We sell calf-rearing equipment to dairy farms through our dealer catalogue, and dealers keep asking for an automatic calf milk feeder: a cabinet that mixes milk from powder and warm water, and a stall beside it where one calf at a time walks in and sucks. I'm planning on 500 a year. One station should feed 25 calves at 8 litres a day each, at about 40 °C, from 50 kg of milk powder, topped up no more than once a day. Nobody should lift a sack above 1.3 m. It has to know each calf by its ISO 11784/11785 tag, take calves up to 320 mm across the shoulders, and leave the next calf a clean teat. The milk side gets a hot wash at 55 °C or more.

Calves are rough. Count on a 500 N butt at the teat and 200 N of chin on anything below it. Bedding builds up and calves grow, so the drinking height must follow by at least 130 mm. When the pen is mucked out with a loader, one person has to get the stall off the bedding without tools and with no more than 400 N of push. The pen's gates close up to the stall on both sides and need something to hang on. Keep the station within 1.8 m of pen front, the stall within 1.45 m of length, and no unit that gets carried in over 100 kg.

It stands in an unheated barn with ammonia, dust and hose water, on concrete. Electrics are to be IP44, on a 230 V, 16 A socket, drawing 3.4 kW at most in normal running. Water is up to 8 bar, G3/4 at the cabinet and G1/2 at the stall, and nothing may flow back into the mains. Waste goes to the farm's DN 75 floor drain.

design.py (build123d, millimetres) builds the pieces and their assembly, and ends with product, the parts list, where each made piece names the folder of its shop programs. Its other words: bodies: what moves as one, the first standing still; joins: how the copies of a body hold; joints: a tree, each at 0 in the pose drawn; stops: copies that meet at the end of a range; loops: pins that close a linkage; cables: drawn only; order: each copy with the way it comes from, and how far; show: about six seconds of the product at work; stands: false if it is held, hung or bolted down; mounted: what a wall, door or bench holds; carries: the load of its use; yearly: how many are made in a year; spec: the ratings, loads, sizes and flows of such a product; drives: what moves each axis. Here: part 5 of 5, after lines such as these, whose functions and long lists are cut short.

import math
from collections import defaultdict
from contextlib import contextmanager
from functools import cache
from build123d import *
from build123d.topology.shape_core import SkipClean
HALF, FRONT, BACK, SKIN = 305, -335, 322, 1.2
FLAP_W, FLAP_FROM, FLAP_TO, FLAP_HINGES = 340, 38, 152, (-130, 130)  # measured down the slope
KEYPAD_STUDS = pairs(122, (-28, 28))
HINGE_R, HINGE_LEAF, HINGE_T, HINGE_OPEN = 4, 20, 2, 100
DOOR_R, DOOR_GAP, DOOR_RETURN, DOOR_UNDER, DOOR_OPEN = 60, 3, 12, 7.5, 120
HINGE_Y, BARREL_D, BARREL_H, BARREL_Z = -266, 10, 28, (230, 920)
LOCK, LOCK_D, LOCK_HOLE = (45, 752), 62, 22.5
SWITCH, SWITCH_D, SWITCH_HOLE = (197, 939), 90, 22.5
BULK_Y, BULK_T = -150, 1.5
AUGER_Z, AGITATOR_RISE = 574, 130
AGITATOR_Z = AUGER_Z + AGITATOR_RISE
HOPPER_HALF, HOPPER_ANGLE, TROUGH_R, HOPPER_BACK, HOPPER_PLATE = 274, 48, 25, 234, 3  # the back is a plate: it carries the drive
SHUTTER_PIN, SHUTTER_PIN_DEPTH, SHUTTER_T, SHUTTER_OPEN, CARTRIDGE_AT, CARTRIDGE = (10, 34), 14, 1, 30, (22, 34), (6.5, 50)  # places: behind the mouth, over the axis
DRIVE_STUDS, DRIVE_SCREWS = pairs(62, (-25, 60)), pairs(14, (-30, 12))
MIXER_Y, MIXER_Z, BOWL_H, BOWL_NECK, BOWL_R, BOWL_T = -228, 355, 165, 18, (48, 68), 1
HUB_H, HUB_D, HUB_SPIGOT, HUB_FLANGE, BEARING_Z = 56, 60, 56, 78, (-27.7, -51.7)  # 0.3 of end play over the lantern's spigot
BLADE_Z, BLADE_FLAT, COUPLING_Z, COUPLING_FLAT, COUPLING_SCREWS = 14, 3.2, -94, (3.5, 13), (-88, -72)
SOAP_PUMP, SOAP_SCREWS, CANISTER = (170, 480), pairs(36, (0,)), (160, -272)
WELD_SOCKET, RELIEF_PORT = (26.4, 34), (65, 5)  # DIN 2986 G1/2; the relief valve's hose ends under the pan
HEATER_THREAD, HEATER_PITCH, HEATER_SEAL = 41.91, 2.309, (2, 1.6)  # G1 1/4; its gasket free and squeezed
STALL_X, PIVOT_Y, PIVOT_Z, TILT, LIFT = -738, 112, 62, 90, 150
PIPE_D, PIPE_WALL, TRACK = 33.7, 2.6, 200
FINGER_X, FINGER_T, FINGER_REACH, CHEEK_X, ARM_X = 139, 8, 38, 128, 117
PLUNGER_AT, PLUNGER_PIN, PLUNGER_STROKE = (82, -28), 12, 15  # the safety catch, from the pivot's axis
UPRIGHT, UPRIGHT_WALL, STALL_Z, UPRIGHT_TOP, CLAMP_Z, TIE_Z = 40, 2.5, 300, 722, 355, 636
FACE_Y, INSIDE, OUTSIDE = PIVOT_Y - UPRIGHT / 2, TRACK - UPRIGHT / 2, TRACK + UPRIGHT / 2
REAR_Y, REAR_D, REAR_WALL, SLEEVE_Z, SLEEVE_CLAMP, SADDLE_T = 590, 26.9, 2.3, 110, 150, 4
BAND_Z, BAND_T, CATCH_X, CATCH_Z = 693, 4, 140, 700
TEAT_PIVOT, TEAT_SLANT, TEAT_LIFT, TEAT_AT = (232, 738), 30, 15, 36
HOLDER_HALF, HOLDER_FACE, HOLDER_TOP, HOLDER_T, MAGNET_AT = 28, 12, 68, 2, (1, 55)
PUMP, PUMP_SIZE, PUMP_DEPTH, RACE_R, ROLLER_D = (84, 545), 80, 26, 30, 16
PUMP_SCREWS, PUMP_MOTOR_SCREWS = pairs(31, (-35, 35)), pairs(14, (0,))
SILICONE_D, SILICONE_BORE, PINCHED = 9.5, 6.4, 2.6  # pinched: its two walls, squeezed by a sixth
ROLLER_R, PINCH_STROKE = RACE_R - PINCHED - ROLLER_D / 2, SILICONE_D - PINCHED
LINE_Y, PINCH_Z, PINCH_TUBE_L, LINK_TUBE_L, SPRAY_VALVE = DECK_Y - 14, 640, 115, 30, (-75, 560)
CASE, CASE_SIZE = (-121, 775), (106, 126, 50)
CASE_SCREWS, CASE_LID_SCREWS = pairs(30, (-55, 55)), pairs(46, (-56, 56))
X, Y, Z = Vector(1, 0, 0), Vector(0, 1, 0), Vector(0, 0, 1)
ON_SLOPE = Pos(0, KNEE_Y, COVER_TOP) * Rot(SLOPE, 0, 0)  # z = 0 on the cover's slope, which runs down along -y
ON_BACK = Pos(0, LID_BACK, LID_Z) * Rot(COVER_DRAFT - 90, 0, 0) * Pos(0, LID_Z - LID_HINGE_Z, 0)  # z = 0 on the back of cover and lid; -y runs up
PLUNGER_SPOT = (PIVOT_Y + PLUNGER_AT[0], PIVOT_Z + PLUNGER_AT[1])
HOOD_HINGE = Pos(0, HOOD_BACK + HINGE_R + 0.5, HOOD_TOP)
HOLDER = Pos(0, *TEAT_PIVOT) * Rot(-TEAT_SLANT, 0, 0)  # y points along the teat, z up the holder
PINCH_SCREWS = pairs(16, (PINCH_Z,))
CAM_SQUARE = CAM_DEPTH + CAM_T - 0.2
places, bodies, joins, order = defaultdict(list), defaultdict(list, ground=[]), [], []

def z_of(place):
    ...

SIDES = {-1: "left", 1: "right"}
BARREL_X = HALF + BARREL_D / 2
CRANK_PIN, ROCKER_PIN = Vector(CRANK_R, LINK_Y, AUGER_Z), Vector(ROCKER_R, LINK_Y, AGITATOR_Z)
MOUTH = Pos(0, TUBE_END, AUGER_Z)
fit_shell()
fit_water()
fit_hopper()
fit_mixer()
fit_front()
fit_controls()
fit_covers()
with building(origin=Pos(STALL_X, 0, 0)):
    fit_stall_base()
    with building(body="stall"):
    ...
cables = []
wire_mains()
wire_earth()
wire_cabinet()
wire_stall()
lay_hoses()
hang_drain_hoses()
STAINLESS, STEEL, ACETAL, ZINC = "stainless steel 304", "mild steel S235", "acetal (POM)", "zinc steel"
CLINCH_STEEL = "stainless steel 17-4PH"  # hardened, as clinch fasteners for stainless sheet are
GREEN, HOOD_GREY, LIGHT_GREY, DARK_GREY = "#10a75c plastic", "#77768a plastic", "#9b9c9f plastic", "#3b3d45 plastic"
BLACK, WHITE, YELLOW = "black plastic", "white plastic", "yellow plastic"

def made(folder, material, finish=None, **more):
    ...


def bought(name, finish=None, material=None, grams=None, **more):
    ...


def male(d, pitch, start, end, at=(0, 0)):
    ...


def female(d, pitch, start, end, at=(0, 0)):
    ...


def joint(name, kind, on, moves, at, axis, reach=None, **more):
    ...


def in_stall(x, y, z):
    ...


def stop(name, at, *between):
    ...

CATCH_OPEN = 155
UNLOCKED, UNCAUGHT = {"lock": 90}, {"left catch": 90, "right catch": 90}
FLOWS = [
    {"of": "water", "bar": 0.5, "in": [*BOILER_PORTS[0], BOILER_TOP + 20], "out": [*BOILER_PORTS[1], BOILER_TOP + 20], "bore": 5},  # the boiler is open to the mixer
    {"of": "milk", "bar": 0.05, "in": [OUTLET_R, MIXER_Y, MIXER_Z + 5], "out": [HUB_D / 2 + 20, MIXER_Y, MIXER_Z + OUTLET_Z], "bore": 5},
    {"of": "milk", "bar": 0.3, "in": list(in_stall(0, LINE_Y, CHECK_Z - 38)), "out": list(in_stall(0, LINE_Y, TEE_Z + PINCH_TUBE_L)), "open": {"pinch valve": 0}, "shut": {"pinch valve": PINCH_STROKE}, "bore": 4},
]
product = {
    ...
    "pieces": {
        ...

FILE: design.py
        "Guard frame": made("guard_frame", STAINLESS),
        "Hopper guard": made("hopper_guard", STAINLESS),
        "Auger tube": made("auger_tube", STAINLESS),
        "Outlet block": made("outlet_block", "aluminium 6061-T6", "aluminium"),
        "Outlet shutter": made("outlet_shutter", STAINLESS),
        "Auger spiral": made("auger_spiral", STAINLESS),
        "Auger stub": made("auger_stub", STAINLESS),
        "Bush": made("bush", ACETAL, WHITE),
        "Agitator shaft": made("agitator_shaft", STAINLESS),
        "Agitator bow": made("agitator_bow", STAINLESS),
        "Drive bracket": made("drive_bracket", STAINLESS),
        "Crank": made("crank", STAINLESS),
        "Rocker": made("rocker", STAINLESS),
        "Mixer bowl": made("mixer_bowl", STAINLESS),
        "Bowl baffle": made("bowl_baffle", STAINLESS),
        "Bowl lid": made("bowl_lid", "PP", WHITE),
        "Mixer hub": made("mixer_hub", STAINLESS),
        "Mixer shaft": made("mixer_shaft", STAINLESS),
        "Mixer blade": made("mixer_blade", STAINLESS),
        "Mixer shelf": made("mixer_shelf", STAINLESS),
        "Motor lantern": made("motor_lantern", "aluminium 6061-T6", "aluminium"),
        "Hose nipple": made("hose_nipple", STAINLESS),
        "Spout bracket": made("spout_bracket", STAINLESS),
        "Boiler stand": made("boiler_stand", STAINLESS),
        "Boiler shell": made("boiler_shell", STAINLESS),
        "Boiler top": made("boiler_top", STAINLESS),
        "Heater boss": made("heater_boss", STAINLESS),
        "Dip tube": made("dip_tube", STAINLESS),
        "Boiler jacket": made("boiler_jacket", "foam", WHITE),
        "Control box": made("control_box", STAINLESS),
        "Control box side": made("control_box_side", STAINLESS),
        "Control box lid": made("control_box_lid", STAINLESS),
        "Control box gasket": made("control_box_gasket", "foam", "black rubber"),
        "Main board": made("main_board", "FR4", "green plastic"),
        "Floor plate": made("floor_plate", STEEL, ZINC),
        "Pivot lug": made("pivot_lug", STEEL, ZINC),
        "Pivot cheek": made("pivot_cheek", STEEL, ZINC),
        "Pivot block": made("pivot_block", "PA6", BLACK),
        "Block cover": made("block_cover", STEEL, ZINC),
        "Pivot tube": made("pivot_tube", STEEL, ZINC),
        "Stop finger": made("stop_finger", STEEL, ZINC),
        "Catch arm": made("catch_arm", STEEL, ZINC),
        "Front leg": made("front_leg", STEEL, ZINC),
        "Drain socket": made("drain_socket", "PP", "#8d919b plastic"),
        "Drain stub": made("drain_stub", STEEL, ZINC),
        "Tray": made("tray", STEEL, ZINC),
        "Left upright": made("left_upright", STEEL, ZINC),
        "Right upright": made("right_upright", STEEL, ZINC),
        "Tie sleeve": made("tie_sleeve", STEEL, ZINC),
        "Wall lip": made("wall_lip", STEEL, ZINC),
        "Top bar": made("top_bar", STEEL, ZINC),
        "Panel tab": made("panel_tab", STEEL, ZINC),
        "Left rail": made("left_rail", STAINLESS),
        "Right rail": made("right_rail", STAINLESS),
        "Inner skin": made("inner_skin", "PP", LIGHT_GREY),
        "Outer skin": made("outer_skin", "PP", LIGHT_GREY),
        "Long rib": made("long_rib", "PP", LIGHT_GREY),
        "Short rib": made("short_rib", "PP", LIGHT_GREY),
        "Wall sill": made("wall_sill", "PP", LIGHT_GREY),
        "Wall cap": made("wall_cap", "PP", LIGHT_GREY),
        "Slant trim": made("slant_trim", "PP", DARK_GREY),
        "Edge strip": made("edge_strip", STAINLESS),
        "Leg saddle": made("leg_saddle", STEEL, ZINC),
        "Cross tie": made("cross_tie", STEEL, ZINC),
        "Leg sleeve": made("leg_sleeve", STEEL, ZINC),
        "Rear leg": made("rear_leg", STEEL, ZINC),
        "Service panel": made("service_panel", "HDPE", "#6d7d8e plastic"),
        "Band": made("band", "ASA", HOOD_GREY),
        "Hood": made("hood", "ASA", HOOD_GREY),
        "Hood catch": made("hood_catch", STAINLESS, "black paint"),
        "Catch block": made("catch_block", ACETAL, HOOD_GREY),
        "Button collar": made("button_collar", ACETAL, HOOD_GREY),
        "Teat wall": made("teat_wall", STAINLESS),
        "Hinge bridge": made("hinge_bridge", STAINLESS),
        "Hose guard": made("hose_guard", STAINLESS),
        "Teat bracket": made("teat_bracket", STAINLESS),
        "Teat holder": made("teat_holder", STAINLESS),
        "Slide rod": made("slide_rod", STAINLESS),
        "Teat pin": made("teat_pin", STAINLESS),
        "Teat plug": made("teat_plug", ACETAL, YELLOW),
        "Teat slide": made("teat_slide", ACETAL, YELLOW),
        "Teat shroud": made("teat_shroud", "ASA", BLACK),
        "Saliva bowl": made("saliva_bowl", "ASA", BLACK),
        "Antenna cover": made("antenna_cover", "ASA", DARK_GREY),
        "Neck pad": made("neck_pad", "ASA", DARK_GREY),
        "Valve deck": made("valve_deck", STAINLESS),
        "Pump housing": made("pump_housing", ACETAL, WHITE),
        "Pump rotor": made("pump_rotor", ACETAL, YELLOW),
        "Pump roller": made("pump_roller", ACETAL, WHITE),
        "Pump cover": made("pump_cover", "acrylic", "clear"),
        "Stall board": made("stall_board", "FR4", "green plastic"),
        "Post plate": made("post_plate", STEEL, ZINC),
        "Post": made("post", STEEL, ZINC),
        "Flap hinge base": bought("stainless torque hinge 40 x 40, 0.3 N m, stop at 100 degrees", STAINLESS, STAINLESS, 22),
        "Flap hinge leaf": bought("stainless torque hinge 40 x 40, 0.3 N m, stop at 100 degrees", STAINLESS, STAINLESS, 15),
        "Lid hinge base": bought("stainless torque hinge 40 x 40, 2 N m, stop at 100 degrees", STAINLESS, STAINLESS, 22),
        "Lid hinge leaf": bought("stainless torque hinge 40 x 40, 2 N m, stop at 100 degrees", STAINLESS, STAINLESS, 15),
        "Hood hinge base": bought("stainless torque hinge 40 x 40, 2 N m, stop at 100 degrees", STAINLESS, STAINLESS, 22),
        "Hood hinge leaf": bought("stainless torque hinge 40 x 40, 2 N m, stop at 100 degrees", STAINLESS, STAINLESS, 15),
        "Left hinge pin": bought("stainless weld-on lift-off hinge 56 x 10, left hand, stop at 120 degrees", STAINLESS, STAINLESS, 23),
        "Left hinge socket": bought("stainless weld-on lift-off hinge 56 x 10, left hand, stop at 120 degrees", STAINLESS, STAINLESS, 17),
        "Right hinge pin": bought("stainless weld-on lift-off hinge 56 x 10, right hand, stop at 120 degrees", STAINLESS, STAINLESS, 23),
        "Right hinge socket": bought("stainless weld-on lift-off hinge 56 x 10, right hand, stop at 120 degrees", STAINLESS, STAINLESS, 17),
        "Keypad": bought("panel keypad with 4 x 20 text display, 24 V 2 W, RS-485, IP65", DARK_GREY, "ABS", 300, threads=[male(4, 0.7, -3, -10, spot) for spot in KEYPAD_STUDS]),
        "Lock housing": bought("quarter-turn cam lock with dish and key, M22", BLACK, "PA6-GF30", 25, threads=[male(22, 1.5, 0, -15)]),
        "Lock knob": bought("quarter-turn cam lock with dish and key, M22", BLACK, "zinc", 40, threads=[female(5, 0.8, -CAM_SQUARE, -5)]),
        "Switch bezel": bought("rotary main switch handle, detented, 22 mm, IP65", BLACK, "PA6-GF30 V0", 35, threads=[male(22, 1.5, 0, -14)]),
        "Switch knob": bought("rotary main switch handle, detented, 22 mm, IP65", "#ee2a17 plastic", "PA6-GF30 V0", 30),
        "Switch block": bought("main switch contact block, two-pole 230 V 25 A, in an IP65 housing 64 x 64 x 59 with membrane cable entries", DARK_GREY, "PA6-GF30 V0", 160, threads=[female(22, 1.5, -SKIN, -17)]),
        "Door switch": bought("coded magnet safety switch 26 x 36, two contacts in series, 24 V 0.4 A, IP67", BLACK, "PA6-GF30", 15),
        "Door magnet": bought("coded magnet for a safety switch 26 x 36, 10 mm of reach", BLACK, "PA6-GF30", 15),
        "Auger motor": bought("worm geared motor 24 V 100 W, IP54, 30:1, 100 rpm, cross-drilled double shaft", "aluminium", "aluminium A380", 1200, threads=[female(4, 0.7, 0, 10, (x, -z)) for x, z in DRIVE_SCREWS]),
        "Auger motor shaft": bought("worm geared motor 24 V 100 W, IP54, 30:1, 100 rpm, cross-drilled double shaft", "steel", "steel C45", 24),
        "Rod end": bought("stainless rod end M6, female", STAINLESS, STAINLESS, 20, threads=[{"male": False, "d": 6, "pitch": 1, "from": [30, 0, 0], "to": [16, 0, 0]}]),
        "Rod end ball": bought("stainless rod end M6, female", STAINLESS, "stainless steel 420", 6),
        "Mixer motor": bought("brushless motor NEMA 23, IP65, with Hall sensors, driver and plug, 24 V 150 W, 0.4 N m at 3000 rpm", "black paint", "aluminium A380", 950),
        "Mixer motor rotor": bought("brushless motor NEMA 23, IP65, with Hall sensors, driver and plug, 24 V 150 W, 0.4 N m at 3000 rpm", "steel", "steel C45", 320),
        "Coupling": bought("flexible beam coupling 8 x 8, 20 x 28", "aluminium", "aluminium 7075-T6", 18, threads=[{"male": False, "d": 4, "pitch": 0.7, "from": [10, 0, z - COUPLING_Z], "to": [4, 0, z - COUPLING_Z]} for z in COUPLING_SCREWS]),
        "Face seal seat": bought("mechanical face seal 10 mm, carbon on ceramic, in EPDM cups", BLACK, "rubber EPDM", 7),
        "Face seal ring": bought("mechanical face seal 10 mm, carbon on ceramic, in EPDM cups", BLACK, "rubber EPDM", 8),
        "Level electrode": bought("level electrode 166 mm in an M8 insulator, with plug, 5 V", STAINLESS, STAINLESS, 22, threads=[male(8, 1.25, 0, -18)]),
        "Overflow electrode": bought("level electrode 45 mm in an M8 insulator, with plug, 5 V", STAINLESS, STAINLESS, 10, threads=[male(8, 1.25, 0, -18)]),
        "Outlet heater": bought("PTC heating cartridge 6.5 x 50, 24 V 20 W, self-limiting at 55 C, with thermal fuse", STAINLESS, STAINLESS, 9),
        "Detergent pump": bought("peristaltic dosing pump with geared motor, IP54, 24 V 5 W, 50 rpm", WHITE, "PP", 230),
        "Detergent pump rotor": bought("peristaltic dosing pump with geared motor, IP54, 24 V 5 W, 50 rpm", YELLOW, ACETAL, 15),
        "Detergent canister": bought("canister 1.5 l with suction cap", WHITE, "HDPE", 150),
        "Heater": bought("screw-in heater G1 1/4, 230 mm long, 230 V 3000 W, IP65, with thermostat and manual-reset cut-out at 85 C", STAINLESS, STAINLESS, 950, threads=[male(HEATER_THREAD, HEATER_PITCH, 0, -17)]),
        "Boiler probe": bought("NTC temperature probe M10, 120 mm, with sealing ring", STAINLESS, STAINLESS, 30, threads=[male(10, 1.5, 0, -9)]),
        "Relief valve": bought("safety valve G1/2 for hot water, opens at 0.5 bar, with hose barb and sealing ring", "brass", "brass CW617N", 170, threads=[male(20.96, 1.814, 0, -12)]),
        "Drain plug": bought("hexagon plug G1/2 with sealing ring", STAINLESS, STAINLESS, 60, threads=[male(20.96, 1.814, 0, -12)]),
        "Weld socket G1/2": bought("weld socket DIN 2986 G1/2", STAINLESS, STAINLESS, 55, threads=[female(20.96, 1.814, 0, WELD_SOCKET[1])]),
        "Pressure reducer": bought("water pressure reducer with gauge and check valve, G3/4 to G1/2, 10 bar", "brass", "brass CW617N", 520, threads=[male(26.44, 1.814, 0, -24), female(20.96, 1.814, 72, 58)]),
        "Water valve": bought("solenoid valve G1/2 with plug and 5 l/min flow regulator, normally closed, 24 V 8 W, IP65", BLACK, "PA6-GF30", 260, threads=[male(20.96, 1.814, 0, -12), female(20.96, 1.814, 58, 44)]),
        "Water meter": bought("turbine water meter G1/2 with hose barb and Hall sensor, 5 V", WHITE, ACETAL, 55, threads=[male(20.96, 1.814, 0, -12)]),
        "Cable entry strip": bought("split cable grommet strip, eleven ways", "black rubber", "rubber EPDM", 20),
        "Power unit": bought("fanless slim power supply 230 V to 24 V 750 W, 237 x 100 x 41", "aluminium", "aluminium 5052-H32", 1400),
        "DIN rail": bought("DIN rail 35 x 7.5", "zinc steel", "galvanised steel DX51D", 55),
        "Circuit breaker": bought("earth-leakage circuit breaker and fuse, two-pole 230 V 16 A 30 mA", WHITE, "PA6 V0", 200),
        "Heater contactor": bought("contactor, two-pole 230 V 25 A, coil 24 V 2 W", LIGHT_GREY, "PA6 V0", 210),
        "Mains terminals": bought("terminal block L, N, PE, 4 mm2", "grey plastic", "PA6 V0", 60),
        "Teat": bought("calf teat, 4 mm opening", "#e6d3a3 rubber", "rubber NR", 35),
        "Reed switch": bought("potted reed switch, threaded barrel M8, 24 V", STAINLESS, STAINLESS, 7, threads=[male(8, 1, 0, 26)]),
        "Spray nozzle": bought("deflector spray nozzle M10, 75 degrees, push-in for 4 mm tube", STAINLESS, STAINLESS, 18, threads=[male(10, 1, 0, -12)]),
        "Bowl drain": bought("sink waste M20 with strainer, 12 mm hose barb and seal", STAINLESS, STAINLESS, 24, threads=[male(20, 1.5, 0, -13)]),
        "Water inlet": bought("bulkhead connector G1/2, push-in for 10 mm tube, 10 bar", "brass", "brass CW617N", 70, threads=[male(20.96, 1.814, 0, -24)]),
        "Antenna coil": bought("potted livestock panel reader with antenna, ISO 11784/11785 HDX and FDX-B, 400 mm of range, 24 V 6 W, RS-485", BLACK, "ABS", 400),
        "Dish plug": bought("dished blanking plug 48 for a 20 mm hole", WHITE, "LDPE", 4),
        "Pump motor": bought("planetary geared motor 24 V 36 W, IP54, 15:1, 300 rpm", "steel", "steel DC01", 380, threads=[female(3, 0.5, 0, -7, spot) for spot in PUMP_MOTOR_SCREWS]),
        "Pump motor shaft": bought("planetary geared motor 24 V 36 W, IP54, 15:1, 300 rpm", "steel", "steel C45", 8),
        "Pump tube": bought("silicone pump tube 6.4 x 9.5 with two stop collars", "white rubber", "silicone", 9, tube=SILICONE_D),
        "Pinch tube": bought("silicone tube 6.4 x 9.5", "white rubber", "silicone", 5, tube=SILICONE_D),
        "Link tube": bought("silicone tube 6.4 x 9.5", "white rubber", "silicone", 1.5, tube=SILICONE_D),

        "Pinch valve": bought("solenoid pinch valve, normally closed, 24 V 13 W, IP65", BLACK, "steel DC01", 300, threads=[female(3, 0.5, 0, -6, (x, 0)) for x, _ in PINCH_SCREWS]),
        "Pinch plunger": bought("solenoid pinch valve, normally closed, 24 V 13 W, IP65", STAINLESS, "stainless steel 430", 16),
        "Tee": bought("hose tee 6.4 mm", WHITE, "PP", 3),
        "Check valve": bought("check valve with hose barbs 6.4 and 7 mm, food grade", WHITE, "PP", 9),
        "Spray valve": bought("solenoid water valve, push-in for one 10 and two 4 mm tubes, 10 bar, normally closed, 24 V 6 W, IP65", BLACK, "PA6-GF30", 130),
        "Board case": bought("enclosure IP65 106 x 126 x 50, base with membrane cable entries", LIGHT_GREY, "ABS V0", 110, threads=[female(4, 0.7, CASE_SIZE[2] - 4, CASE_SIZE[2] - 16, spot) for spot in CASE_LID_SCREWS]),
        "Board case lid": bought("enclosure IP65 106 x 126 x 50, lid with seal", LIGHT_GREY, "ABS V0", 50),
        "Training button": bought("sealed push button M16, 24 V, IP67", "#22c98a plastic", "PC", 18, threads=[male(16, 1.5, -20, -48)]),
        "Signal lamp": bought("LED signal lamp M12, 24 V 0.5 W, IP67", "#c9ccd4 plastic", "PC", 40, threads=[male(12, 1.5, 0, -14)]),
        "Mains plug": bought("CEE plug 230 V 16 A, IP44", "#1f5fbf plastic", "PA6 V0", 130),
        "Plunger body": bought("stainless indexing plunger M20 x 1.5, hardened pin 12, stroke 15, sprung, with rest position", STAINLESS, STAINLESS, 60, threads=[male(20, 1.5, 0, 22)]),
        "Plunger pin": bought("stainless indexing plunger M20 x 1.5, hardened pin 12, stroke 15, sprung, with rest position", YELLOW, "stainless steel 420", 65),
        "Disc springs": bought("two nested disc springs 20 x 8.2 x 1, 2.6 kN as fitted", STAINLESS, "stainless spring steel 301", 4),
        "Gate clamp": bought("gate hinge clamp for a 76 mm post, with eye and two M10 bolts, galvanised", ZINC, STEEL, 720),
        "Leg foot": bought("rubber tube foot 50", BLACK, "rubber EPDM", 12),
        "Post cap": bought("rubber tube plug 76", BLACK, "rubber EPDM", 25),
        "Post anchor": bought("concrete screw anchor 10 x 100, flanged head", "zinc steel", "bolt steel 23MnB4", 24),
        "Anchor": bought("concrete screw anchor 10 x 80, flanged head", "zinc steel", "bolt steel 23MnB4", 22),
        "Earth stud": bought("weld stud M5 x 10, large flange", STAINLESS, STAINLESS, 2, threads=[male(5, 0.8, 1, 10)]),
        "Weld stud M4x16": bought("weld stud M4 x 16, large flange", STAINLESS, STAINLESS, 2, threads=[male(4, 0.7, 1, 17)]),
        "Earth lug": bought("crimp ring terminal M5, tinned", "zinc steel", "copper", 2),
        "Heater gasket": bought("flat gasket 54 x 42 x 2 for hot water", "black rubber", "rubber EPDM", 2),
        "Hose clip": bought("worm-drive hose clip 20 to 32", STAINLESS, STAINLESS, 14),
        "Hose clip 12": bought("worm-drive hose clip 8 to 14", STAINLESS, STAINLESS, 10),
        "Hose clip 16": bought("worm-drive hose clip 12 to 20", STAINLESS, STAINLESS, 11),
        "Grooved pin 5x20": bought("grooved pin ISO 8741 5 x 20", STAINLESS, STAINLESS, 3),
        "Spring pin 3x24": bought("spring pin ISO 8752 3 x 24", STAINLESS, "stainless spring steel 301", 0.9),
        "Spring pin 3x16": bought("spring pin ISO 8752 3 x 16", STAINLESS, "stainless spring steel 301", 0.6),
        "Spring pin 4x30": bought("spring pin ISO 8752 4 x 30", STAINLESS, "stainless spring steel 301", 2),
        "Grommet 28": bought("grommet 28 x 1.5", "black rubber", "rubber EPDM", 3),
        "Grommet 10x2": bought("grommet 10 x 2, bore 6", "black rubber", "rubber EPDM", 0.6),
        "Grommet 20x3": bought("grommet 20 x 3, bore 11", "black rubber", "rubber EPDM", 2),
        "Grommet 20x2.5": bought("grommet 20 x 2.5, bore 11", "black rubber", "rubber EPDM", 2),
        "Lock nut M8": bought("lock nut M8 x 1", STAINLESS, STAINLESS, 3, threads=[female(8, 1, 0, 4)]),
        "Lock nut M10": bought("lock nut M10 x 1", STAINLESS, STAINLESS, 3, threads=[female(10, 1, 0, 4)]),
        "Lock nut M12": bought("lock nut M12 x 1.5", STAINLESS, STAINLESS, 3, threads=[female(12, 1.5, 0, 4)]),
        "Lock nut M16": bought("lock nut M16 x 1.5", STAINLESS, STAINLESS, 4, threads=[female(16, 1.5, 0, 4)]),
        "Lock nut M20": bought("lock nut M20 x 1.5", STAINLESS, STAINLESS, 9, threads=[female(20, 1.5, 0, 6)]),
        "Lock nut M22": bought("lock nut M22 x 1.5", STAINLESS, STAINLESS, 9, threads=[female(22, 1.5, 0, 5)]),
        "Lock nut G1/2": bought("lock nut G1/2", STAINLESS, STAINLESS, 12, threads=[female(20.96, 1.814, 0, 6)]),
        "Lock nut G3/4": bought("lock nut G3/4", STAINLESS, STAINLESS, 15, threads=[female(26.44, 1.814, 0, 6)]),
        "Bolt M10x55": bought("ISO4017 M10x55", STAINLESS),
        "Bolt M10x16": bought("ISO4017 M10x16", STAINLESS),
        "Bolt M8x85": bought("ISO4017 M8x85", STAINLESS),
        "Bolt M8x60": bought("ISO4017 M8x60", STAINLESS),
        "Bolt M8x12": bought("ISO4017 M8x12", STAINLESS),
        "Bolt M6x20": bought("ISO4017 M6x20", STAINLESS),
        "Bolt M6x12": bought("ISO4017 M6x12", STAINLESS),
        "Cap screw M4x10": bought("ISO4762 M4x10", STAINLESS),
        "Cap screw M4x35": bought("ISO4762 M4x35", STAINLESS),
        "Cap screw M4x60": bought("ISO4762 M4x60", STAINLESS),
        "Button screw M3x6": bought("ISO7380 M3x6", STAINLESS),
        "Button screw M4x10": bought("ISO7380 M4x10", STAINLESS),
        "Button screw M4x16": bought("ISO7380 M4x16", STAINLESS),
        "Button screw M5x10": bought("ISO7380 M5x10", STAINLESS),
        "Button screw M5x12": bought("ISO7380 M5x12", STAINLESS),
        "Button screw M5x16": bought("ISO7380 M5x16", STAINLESS),
        "Button screw M8x55": bought("ISO7380 M8x55", STAINLESS),
        "Set screw M4x6": bought("ISO4026 M4x6", STAINLESS),
        "Set screw M4x8": bought("ISO4026 M4x8", STAINLESS),
        "Set screw M5x5": bought("ISO4026 M5x5", STAINLESS),
        "Set screw M5x8": bought("ISO4026 M5x8", STAINLESS),
        "Tapping screw 4.2x16": bought("TAPPING 4.2x16", STAINLESS),
        "Tapping screw 2.9x9.5": bought("TAPPING 2.9x9.5", STAINLESS),
        "Nut M5": bought("ISO4032 M5", STAINLESS),
        "Nut M6": bought("ISO4032 M6", STAINLESS),
        "Self-locking nut M4": bought("ISO10511 M4", STAINLESS),
        "Self-locking nut M5": bought("ISO7040 M5", STAINLESS),
        "Self-locking nut M8": bought("ISO7040 M8", STAINLESS),
        "Washer M5": bought("ISO7089 M5", STAINLESS),
        "Wave washer M5": bought("DIN137 M5", STAINLESS),
        "Wing nut M5": bought("DIN315 M5", STAINLESS),
        "O-ring 131x3": bought("ORING 131x3", "black rubber", "rubber EPDM"),
        "Stud M5x16": bought("STUD M5x16", STAINLESS, CLINCH_STEEL),
        "Clinch nut M4": bought("CLINCH M4", STAINLESS, CLINCH_STEEL),
        "Weld nut M6": bought("ISO4032 M6", ZINC),
        "Weld nut M8": bought("ISO4032 M8", ZINC),
        "Weld nut M10": bought("ISO4032 M10", ZINC),
        "Weld nut M10 A2": bought("ISO4032 M10", STAINLESS),
        "Dome nut M6": bought("DIN1587 M6", STAINLESS),
        "Washer M6": bought("ISO7089 M6", STAINLESS),
        "Nylon washer M6": bought("NYLON M6"),
        "Stud M5x12": bought("STUD M5x12", STAINLESS, CLINCH_STEEL),
        "Stud M4x10": bought("STUD M4x10", STAINLESS, CLINCH_STEEL),
        "Standoff M3x8": bought("STANDOFF M3x8", STAINLESS, CLINCH_STEEL),
        "Clinch nut M5": bought("CLINCH M5", STAINLESS, CLINCH_STEEL),
        "Rivet 4x5.5": bought("RIVET 4x5.5", STAINLESS),
        "Rivet 4x5": bought("RIVET 4x5", STAINLESS),
        "Link rod": bought("ROD M6x96", STAINLESS),
        "E-clip 12": bought("DIN6799 12", STAINLESS),
        "E-clip 5": bought("DIN6799 5", STAINLESS),
        "Bearing inner ring": bought("BEARING 6000"),
        "Bearing outer ring": bought("BEARING 6000"),
        "Magnet": bought("MAGNET 5x2"),
        "Teat stop": bought("FOOT 12x5"),
        "Gland M16": bought("GLAND M16"),
    },
    "bodies": dict(bodies),
    "joins": joins,
    "joints": [
        joint("safety catch", "slide", "ground", "safety catch", in_stall(CHEEK_X, *PLUNGER_SPOT), X, [0, PLUNGER_STROKE], holds_by=["Plunger body-1", "Plunger pin-1"]),
        joint("tilt", "hinge", "ground", "legs", in_stall(0, PIVOT_Y, PIVOT_Z), X, [0, TILT], after={"safety catch": PLUNGER_STROKE}, holds_by=["Plunger pin-1", "Catch arm-1"]),  # tipped, it lies past centre on its stop
        joint("height", "slide", "legs", "stall", in_stall(TRACK, PIVOT_Y, CLAMP_Z), Z, [0, LIFT], holds_by=["Bolt M10x16-2", "Front leg-2"]),  # the left leg is clamped alike
        *[joint(f"{name} rear leg", "slide", "stall", f"{name} rear leg", in_stall(side * TRACK, REAR_Y, SLEEVE_CLAMP), -Z, [0, LIFT], after={"height": LIFT}, comes_out=True,
                holds_by=[f"Bolt M8x12-{k}", f"Rear leg-{k}"]) for k, (side, name) in enumerate(SIDES.items(), 1)],
        *[joint(f"{name} catch", "hinge", "stall", f"{name} catch", in_stall(side * CATCH_X, FACE_Y - BAND_T - 2, CATCH_Z), X, [0, CATCH_OPEN],
                holds_by=[f"Catch block-{k}", f"Hood catch-{k}"]) for k, (side, name) in enumerate(SIDES.items(), 1)],
        joint("hood", "hinge", "stall", "hood", in_stall(*(HOOD_HINGE * Pos(0, 0, HINGE_R)).position), -X, [0, HINGE_OPEN], after=UNCAUGHT, holds_by=["Hood hinge base-1", "Hood hinge leaf-1"]),
        joint("teat", "hinge", "stall", "teat", in_stall(0, *TEAT_PIVOT), X, [0, TEAT_LIFT], holds_by="load"),
        joint("teat slide", "slide", "teat", "teat slide", in_stall(*(HOLDER * Pos(0, HOLDER_FACE - HOLDER_T - 11, TEAT_AT)).position), z_of(HOLDER), [0, 52], after={"teat": TEAT_LIFT}, comes_out=True,
              holds_by=["Teat plug-1", "Teat slide-1"]),  # the teat's squeezed flange presses the plug on the slide, and the slide on its rods
        joint("hose pump", "hinge", "stall", "pump rotor", in_stall(PUMP[0], LINE_Y, PUMP[1]), Y),
        joint("pinch valve", "slide", "stall", "pinch plunger", in_stall(0, LINE_Y, PINCH_Z), -Y, [0, PINCH_STROKE]),
        joint("mixer", "hinge", "ground", "mixer", (0, MIXER_Y, MIXER_Z - HUB_H), Z),
        joint("auger", "hinge", "ground", "auger", (0, HOPPER_BACK, AUGER_Z), Y),
        joint("shutter", "hinge", "ground", "shutter", (MOUTH * Pos(0, *SHUTTER_PIN)).position, -X, [0, SHUTTER_OPEN], holds_by="load"),
        joint("link", "hinge", "auger", "link", CRANK_PIN, Y),
        joint("agitator", "hinge", "ground", "agitator", (0, HOPPER_BACK, AGITATOR_Z), Y),
        joint("detergent pump", "hinge", "ground", "detergent rotor", (SOAP_PUMP[0], BULK_Y, SOAP_PUMP[1]), Y),
        joint("right door", "hinge", "ground", "right door", (BARREL_X, HINGE_Y, BARREL_Z[1]), Z, [0, DOOR_OPEN], after=UNLOCKED, holds_by="hand"),
        joint("left door", "hinge", "ground", "left door", (-BARREL_X, HINGE_Y, BARREL_Z[1]), -Z, [0, DOOR_OPEN], after={**UNLOCKED, "right door": 60}, holds_by="hand"),
        joint("lock", "hinge", "right door", "lock", (LOCK[0], FRONT, LOCK[1]), -Y, [0, 90], holds_by=["Lock housing-1", "Lock knob-1"]),
        joint("main switch", "hinge", "right door", "main switch", (SWITCH[0], FRONT, SWITCH[1]), -Y, [0, 90], holds_by=["Switch bezel-1", "Switch knob-1"]),
        joint("flap", "hinge", "ground", "flap", (ON_SLOPE * Pos(0, -FLAP_FROM, HINGE_R)).position, -X, [0, HINGE_OPEN], holds_by=["Flap hinge base-1", "Flap hinge leaf-1"]),
        joint("lid", "hinge", "ground", "lid", (ON_BACK * Pos(0, 0, HINGE_R)).position, -X, [0, HINGE_OPEN], holds_by=["Lid hinge base-1", "Lid hinge leaf-1"]),  # all hinges of a cover share its weight
    ],
    "loops": [{"between": ["link", "agitator"], "at": list(ROCKER_PIN), "axis": list(Y)}],
    "stops": [
        stop("tilt", 0, "Stop finger-1", "Floor plate-1"),
        stop("tilt", TILT, "Stop finger-1", "Pivot lug-1"),
        stop("height", 0, "Front leg-1", "Tie sleeve-1"),
        stop("height", LIFT, "Front leg-1", "Bolt M6x12-1"),
        stop("teat", 0, "Teat holder-1", "Teat stop-1"),
        stop("shutter", 0, "Outlet shutter-1", "Auger tube-1"),
        stop("teat", TEAT_LIFT, "Teat holder-1", "Teat pin-2"),
        stop("hood", 0, "Hood-1", "Band-1"),
        *[stop(f"{name} door", DOOR_OPEN, f"{name.title()} hinge pin-1", f"{name.title()} door-1") for name in SIDES.values()],
        stop("flap", HINGE_OPEN, "Flap hinge base-1", "Flap hinge leaf-1"),
        stop("lid", HINGE_OPEN, "Lid hinge base-1", "Hopper lid-1"),
        stop("hood", HINGE_OPEN, "Hood hinge base-1", "Hood-1"),
    ],
    "drives": [
        {"joint": "mixer", "by": ["Mixer motor-1", "Mixer motor rotor-1"], "rated": 0.4, "peak": 1.2, "speed": 18000, "brake": False},
        {"joint": "auger", "by": ["Auger motor-1", "Auger motor shaft-1"], "rated": 4, "peak": 10, "speed": 600, "brake": False},
        {"joint": "hose pump", "by": ["Pump motor-1", "Pump motor shaft-1"], "rated": 0.7, "peak": 1.6, "speed": 1800, "brake": False},
        {"joint": "detergent pump", "by": ["Detergent pump-1", "Detergent pump rotor-1"], "rated": 0.3, "peak": 0.6, "speed": 300, "brake": False},
        {"joint": "pinch valve", "by": ["Pinch valve-1", "Pinch plunger-1"], "rated": 14, "peak": 20, "speed": 100, "brake": False},
    ],
    # 230 V 16 A: plug, 3 x 1.5 cord, terminals, main switch (4 x 1.5 and earth over the door's hinge; it cuts every drive), 30 mA breaker.
    #   From the breaker: the contactor and a 3 x 1.5 cord to the 3 kW heater with its thermostat and cut-out; the 750 W power unit.
    #   The wash heats the boiler to 65 C; the rinse then draws it down to 42 C, and no calf is fed until the probe reads that.
    #   Earth: the cord's third core to the terminals, which bond rail and box; from there to the heater, the right door's stud and the bulkhead's; on to the left door.
    # 24 V 31 A: power unit, 2 x 4, a 50 A plug on the main board. All loads running take 15 A; with the auger starting 21 A, with the mixer at its peak 28 A. The control keeps the heater off during both.
    #   Door interlock: the safety switch (2 x 0.25 over the left hinge) lies in the coil of the 30 A relay K1, which feeds mixer, auger and detergent pump.
    #   Fuse 15 A, behind K1: mixer motor 6.3 A (19 A at its peak), with its own driver and Hall sensors: 2 x 2.5, speed and tacho 2 x 0.75, a 23 A plug.
    #   Fuse 5 A, behind K1: auger motor 4.2 A (10 A at start; a jam blows the fuse), MOSFET Q1, 2 x 1, a 23 A plug; detergent pump 0.2 A, Q2, 2 x 0.5.
    #   Fuse 5 A: stall 2.8 A, 24 V and RS-485 by 4 x 1, which hangs in a loop with the milk hose: 1 m, where the tipped stall needs 0.8.
    #   Fuse 3 A: water valve 0.33 A, Q3; contactor coil 0.08 A, Q4; outlet heater 0.8 A (2 x 0.5 each); keypad 0.08 A, 24 V and RS-485 by 4 x 0.34; K1; the 5 V converter.
    # 5 V 0.5 A: a converter on each board, for processor, bus, water meter (3 x 0.25), boiler probe and the two electrodes (2 x 0.25 each).
    #   The electrodes' current returns through bowl, shelf, bulkhead and box: the main board's ground is bonded to its standoffs.
    # Stall board, fuse 4 A: hose pump 1.5 A (3.2 A at start), H-bridge, 2 x 0.5, an 8 A plug; pinch valve 0.55 A and spray valve 0.25 A, MOSFETs, 2 x 0.25 each;
    #   reed switch, 2 x 0.14; training button and lamp, 4 x 0.14 over the hood's hinge; tag reader 0.25 A, 24 V and RS-485 by 4 x 0.25.
    "cables": cables,
    "order": order,
    "carries": [{"on": ["Hopper trough-1"], "newtons": 500}],  # 50 kg of milk powder
    # The stall weighs 50 kg; the cabinet's 80 kg and the posts' 12 kg each are estimates.
    "spec": {"grams": 154000, "volts": 230, "watts": 3400, "ip": 44, "hot": {"Heater-1": 85, "Boiler probe-1": 65, "Outlet heater-1": 55}, "flows": FLOWS,
             "loads": [{"on": "Teat holder-1", "newtons": 500, "way": [0, -1, 0]}, {"on": "Saliva bowl-1", "newtons": 200, "way": [0, 0, -1]}],  # a calf's butt, and its chin
             "mates": [["Water inlet-1", "G1/2"], ["Pressure reducer-1", "G3/4"], ["Motor lantern-1", "NEMA 23"]]},
    "stands": False,  # the stall and its posts are anchored to the floor; the cabinet stands free, and full it tips at 16 degrees
    "mounted": ["Floor plate-1", "Drain socket-1", "Post plate-1", "Post plate-2", *[f"{piece}-{k + 1}" for piece in ("Anchor", "Post anchor") for k in range(len(places[piece]))]],
    "show": [
        {"move": {"left catch": 120, "right catch": 120, "flap": 90}, "seconds": 0.4},
        {"move": {"hood": 95, "lid": 90}, "seconds": 0.8},
        {"move": {"auger": 720, "shutter": SHUTTER_OPEN, "mixer": 2160}, "seconds": 1.2, "steady": True},
        {"move": {"shutter": 0, "teat": TEAT_LIFT, "hose pump": -720}, "seconds": 0.7},
        {"move": {"teat": 0, "pinch valve": PINCH_STROKE, "detergent pump": 180, "lock": 90}, "seconds": 0.6},
        {"move": {"right door": 115, "hood": 0, "lid": 0, "flap": 0}, "seconds": 0.8},
        {"move": {"left door": 115, "left catch": 0, "right catch": 0, "height": LIFT}, "seconds": 0.7},
        {"move": {"left door": 0, "height": 0, "safety catch": PLUNGER_STROKE}, "seconds": 0.6},
        {"move": {"tilt": TILT, "right door": 0}, "seconds": 1.6},
    ],
}
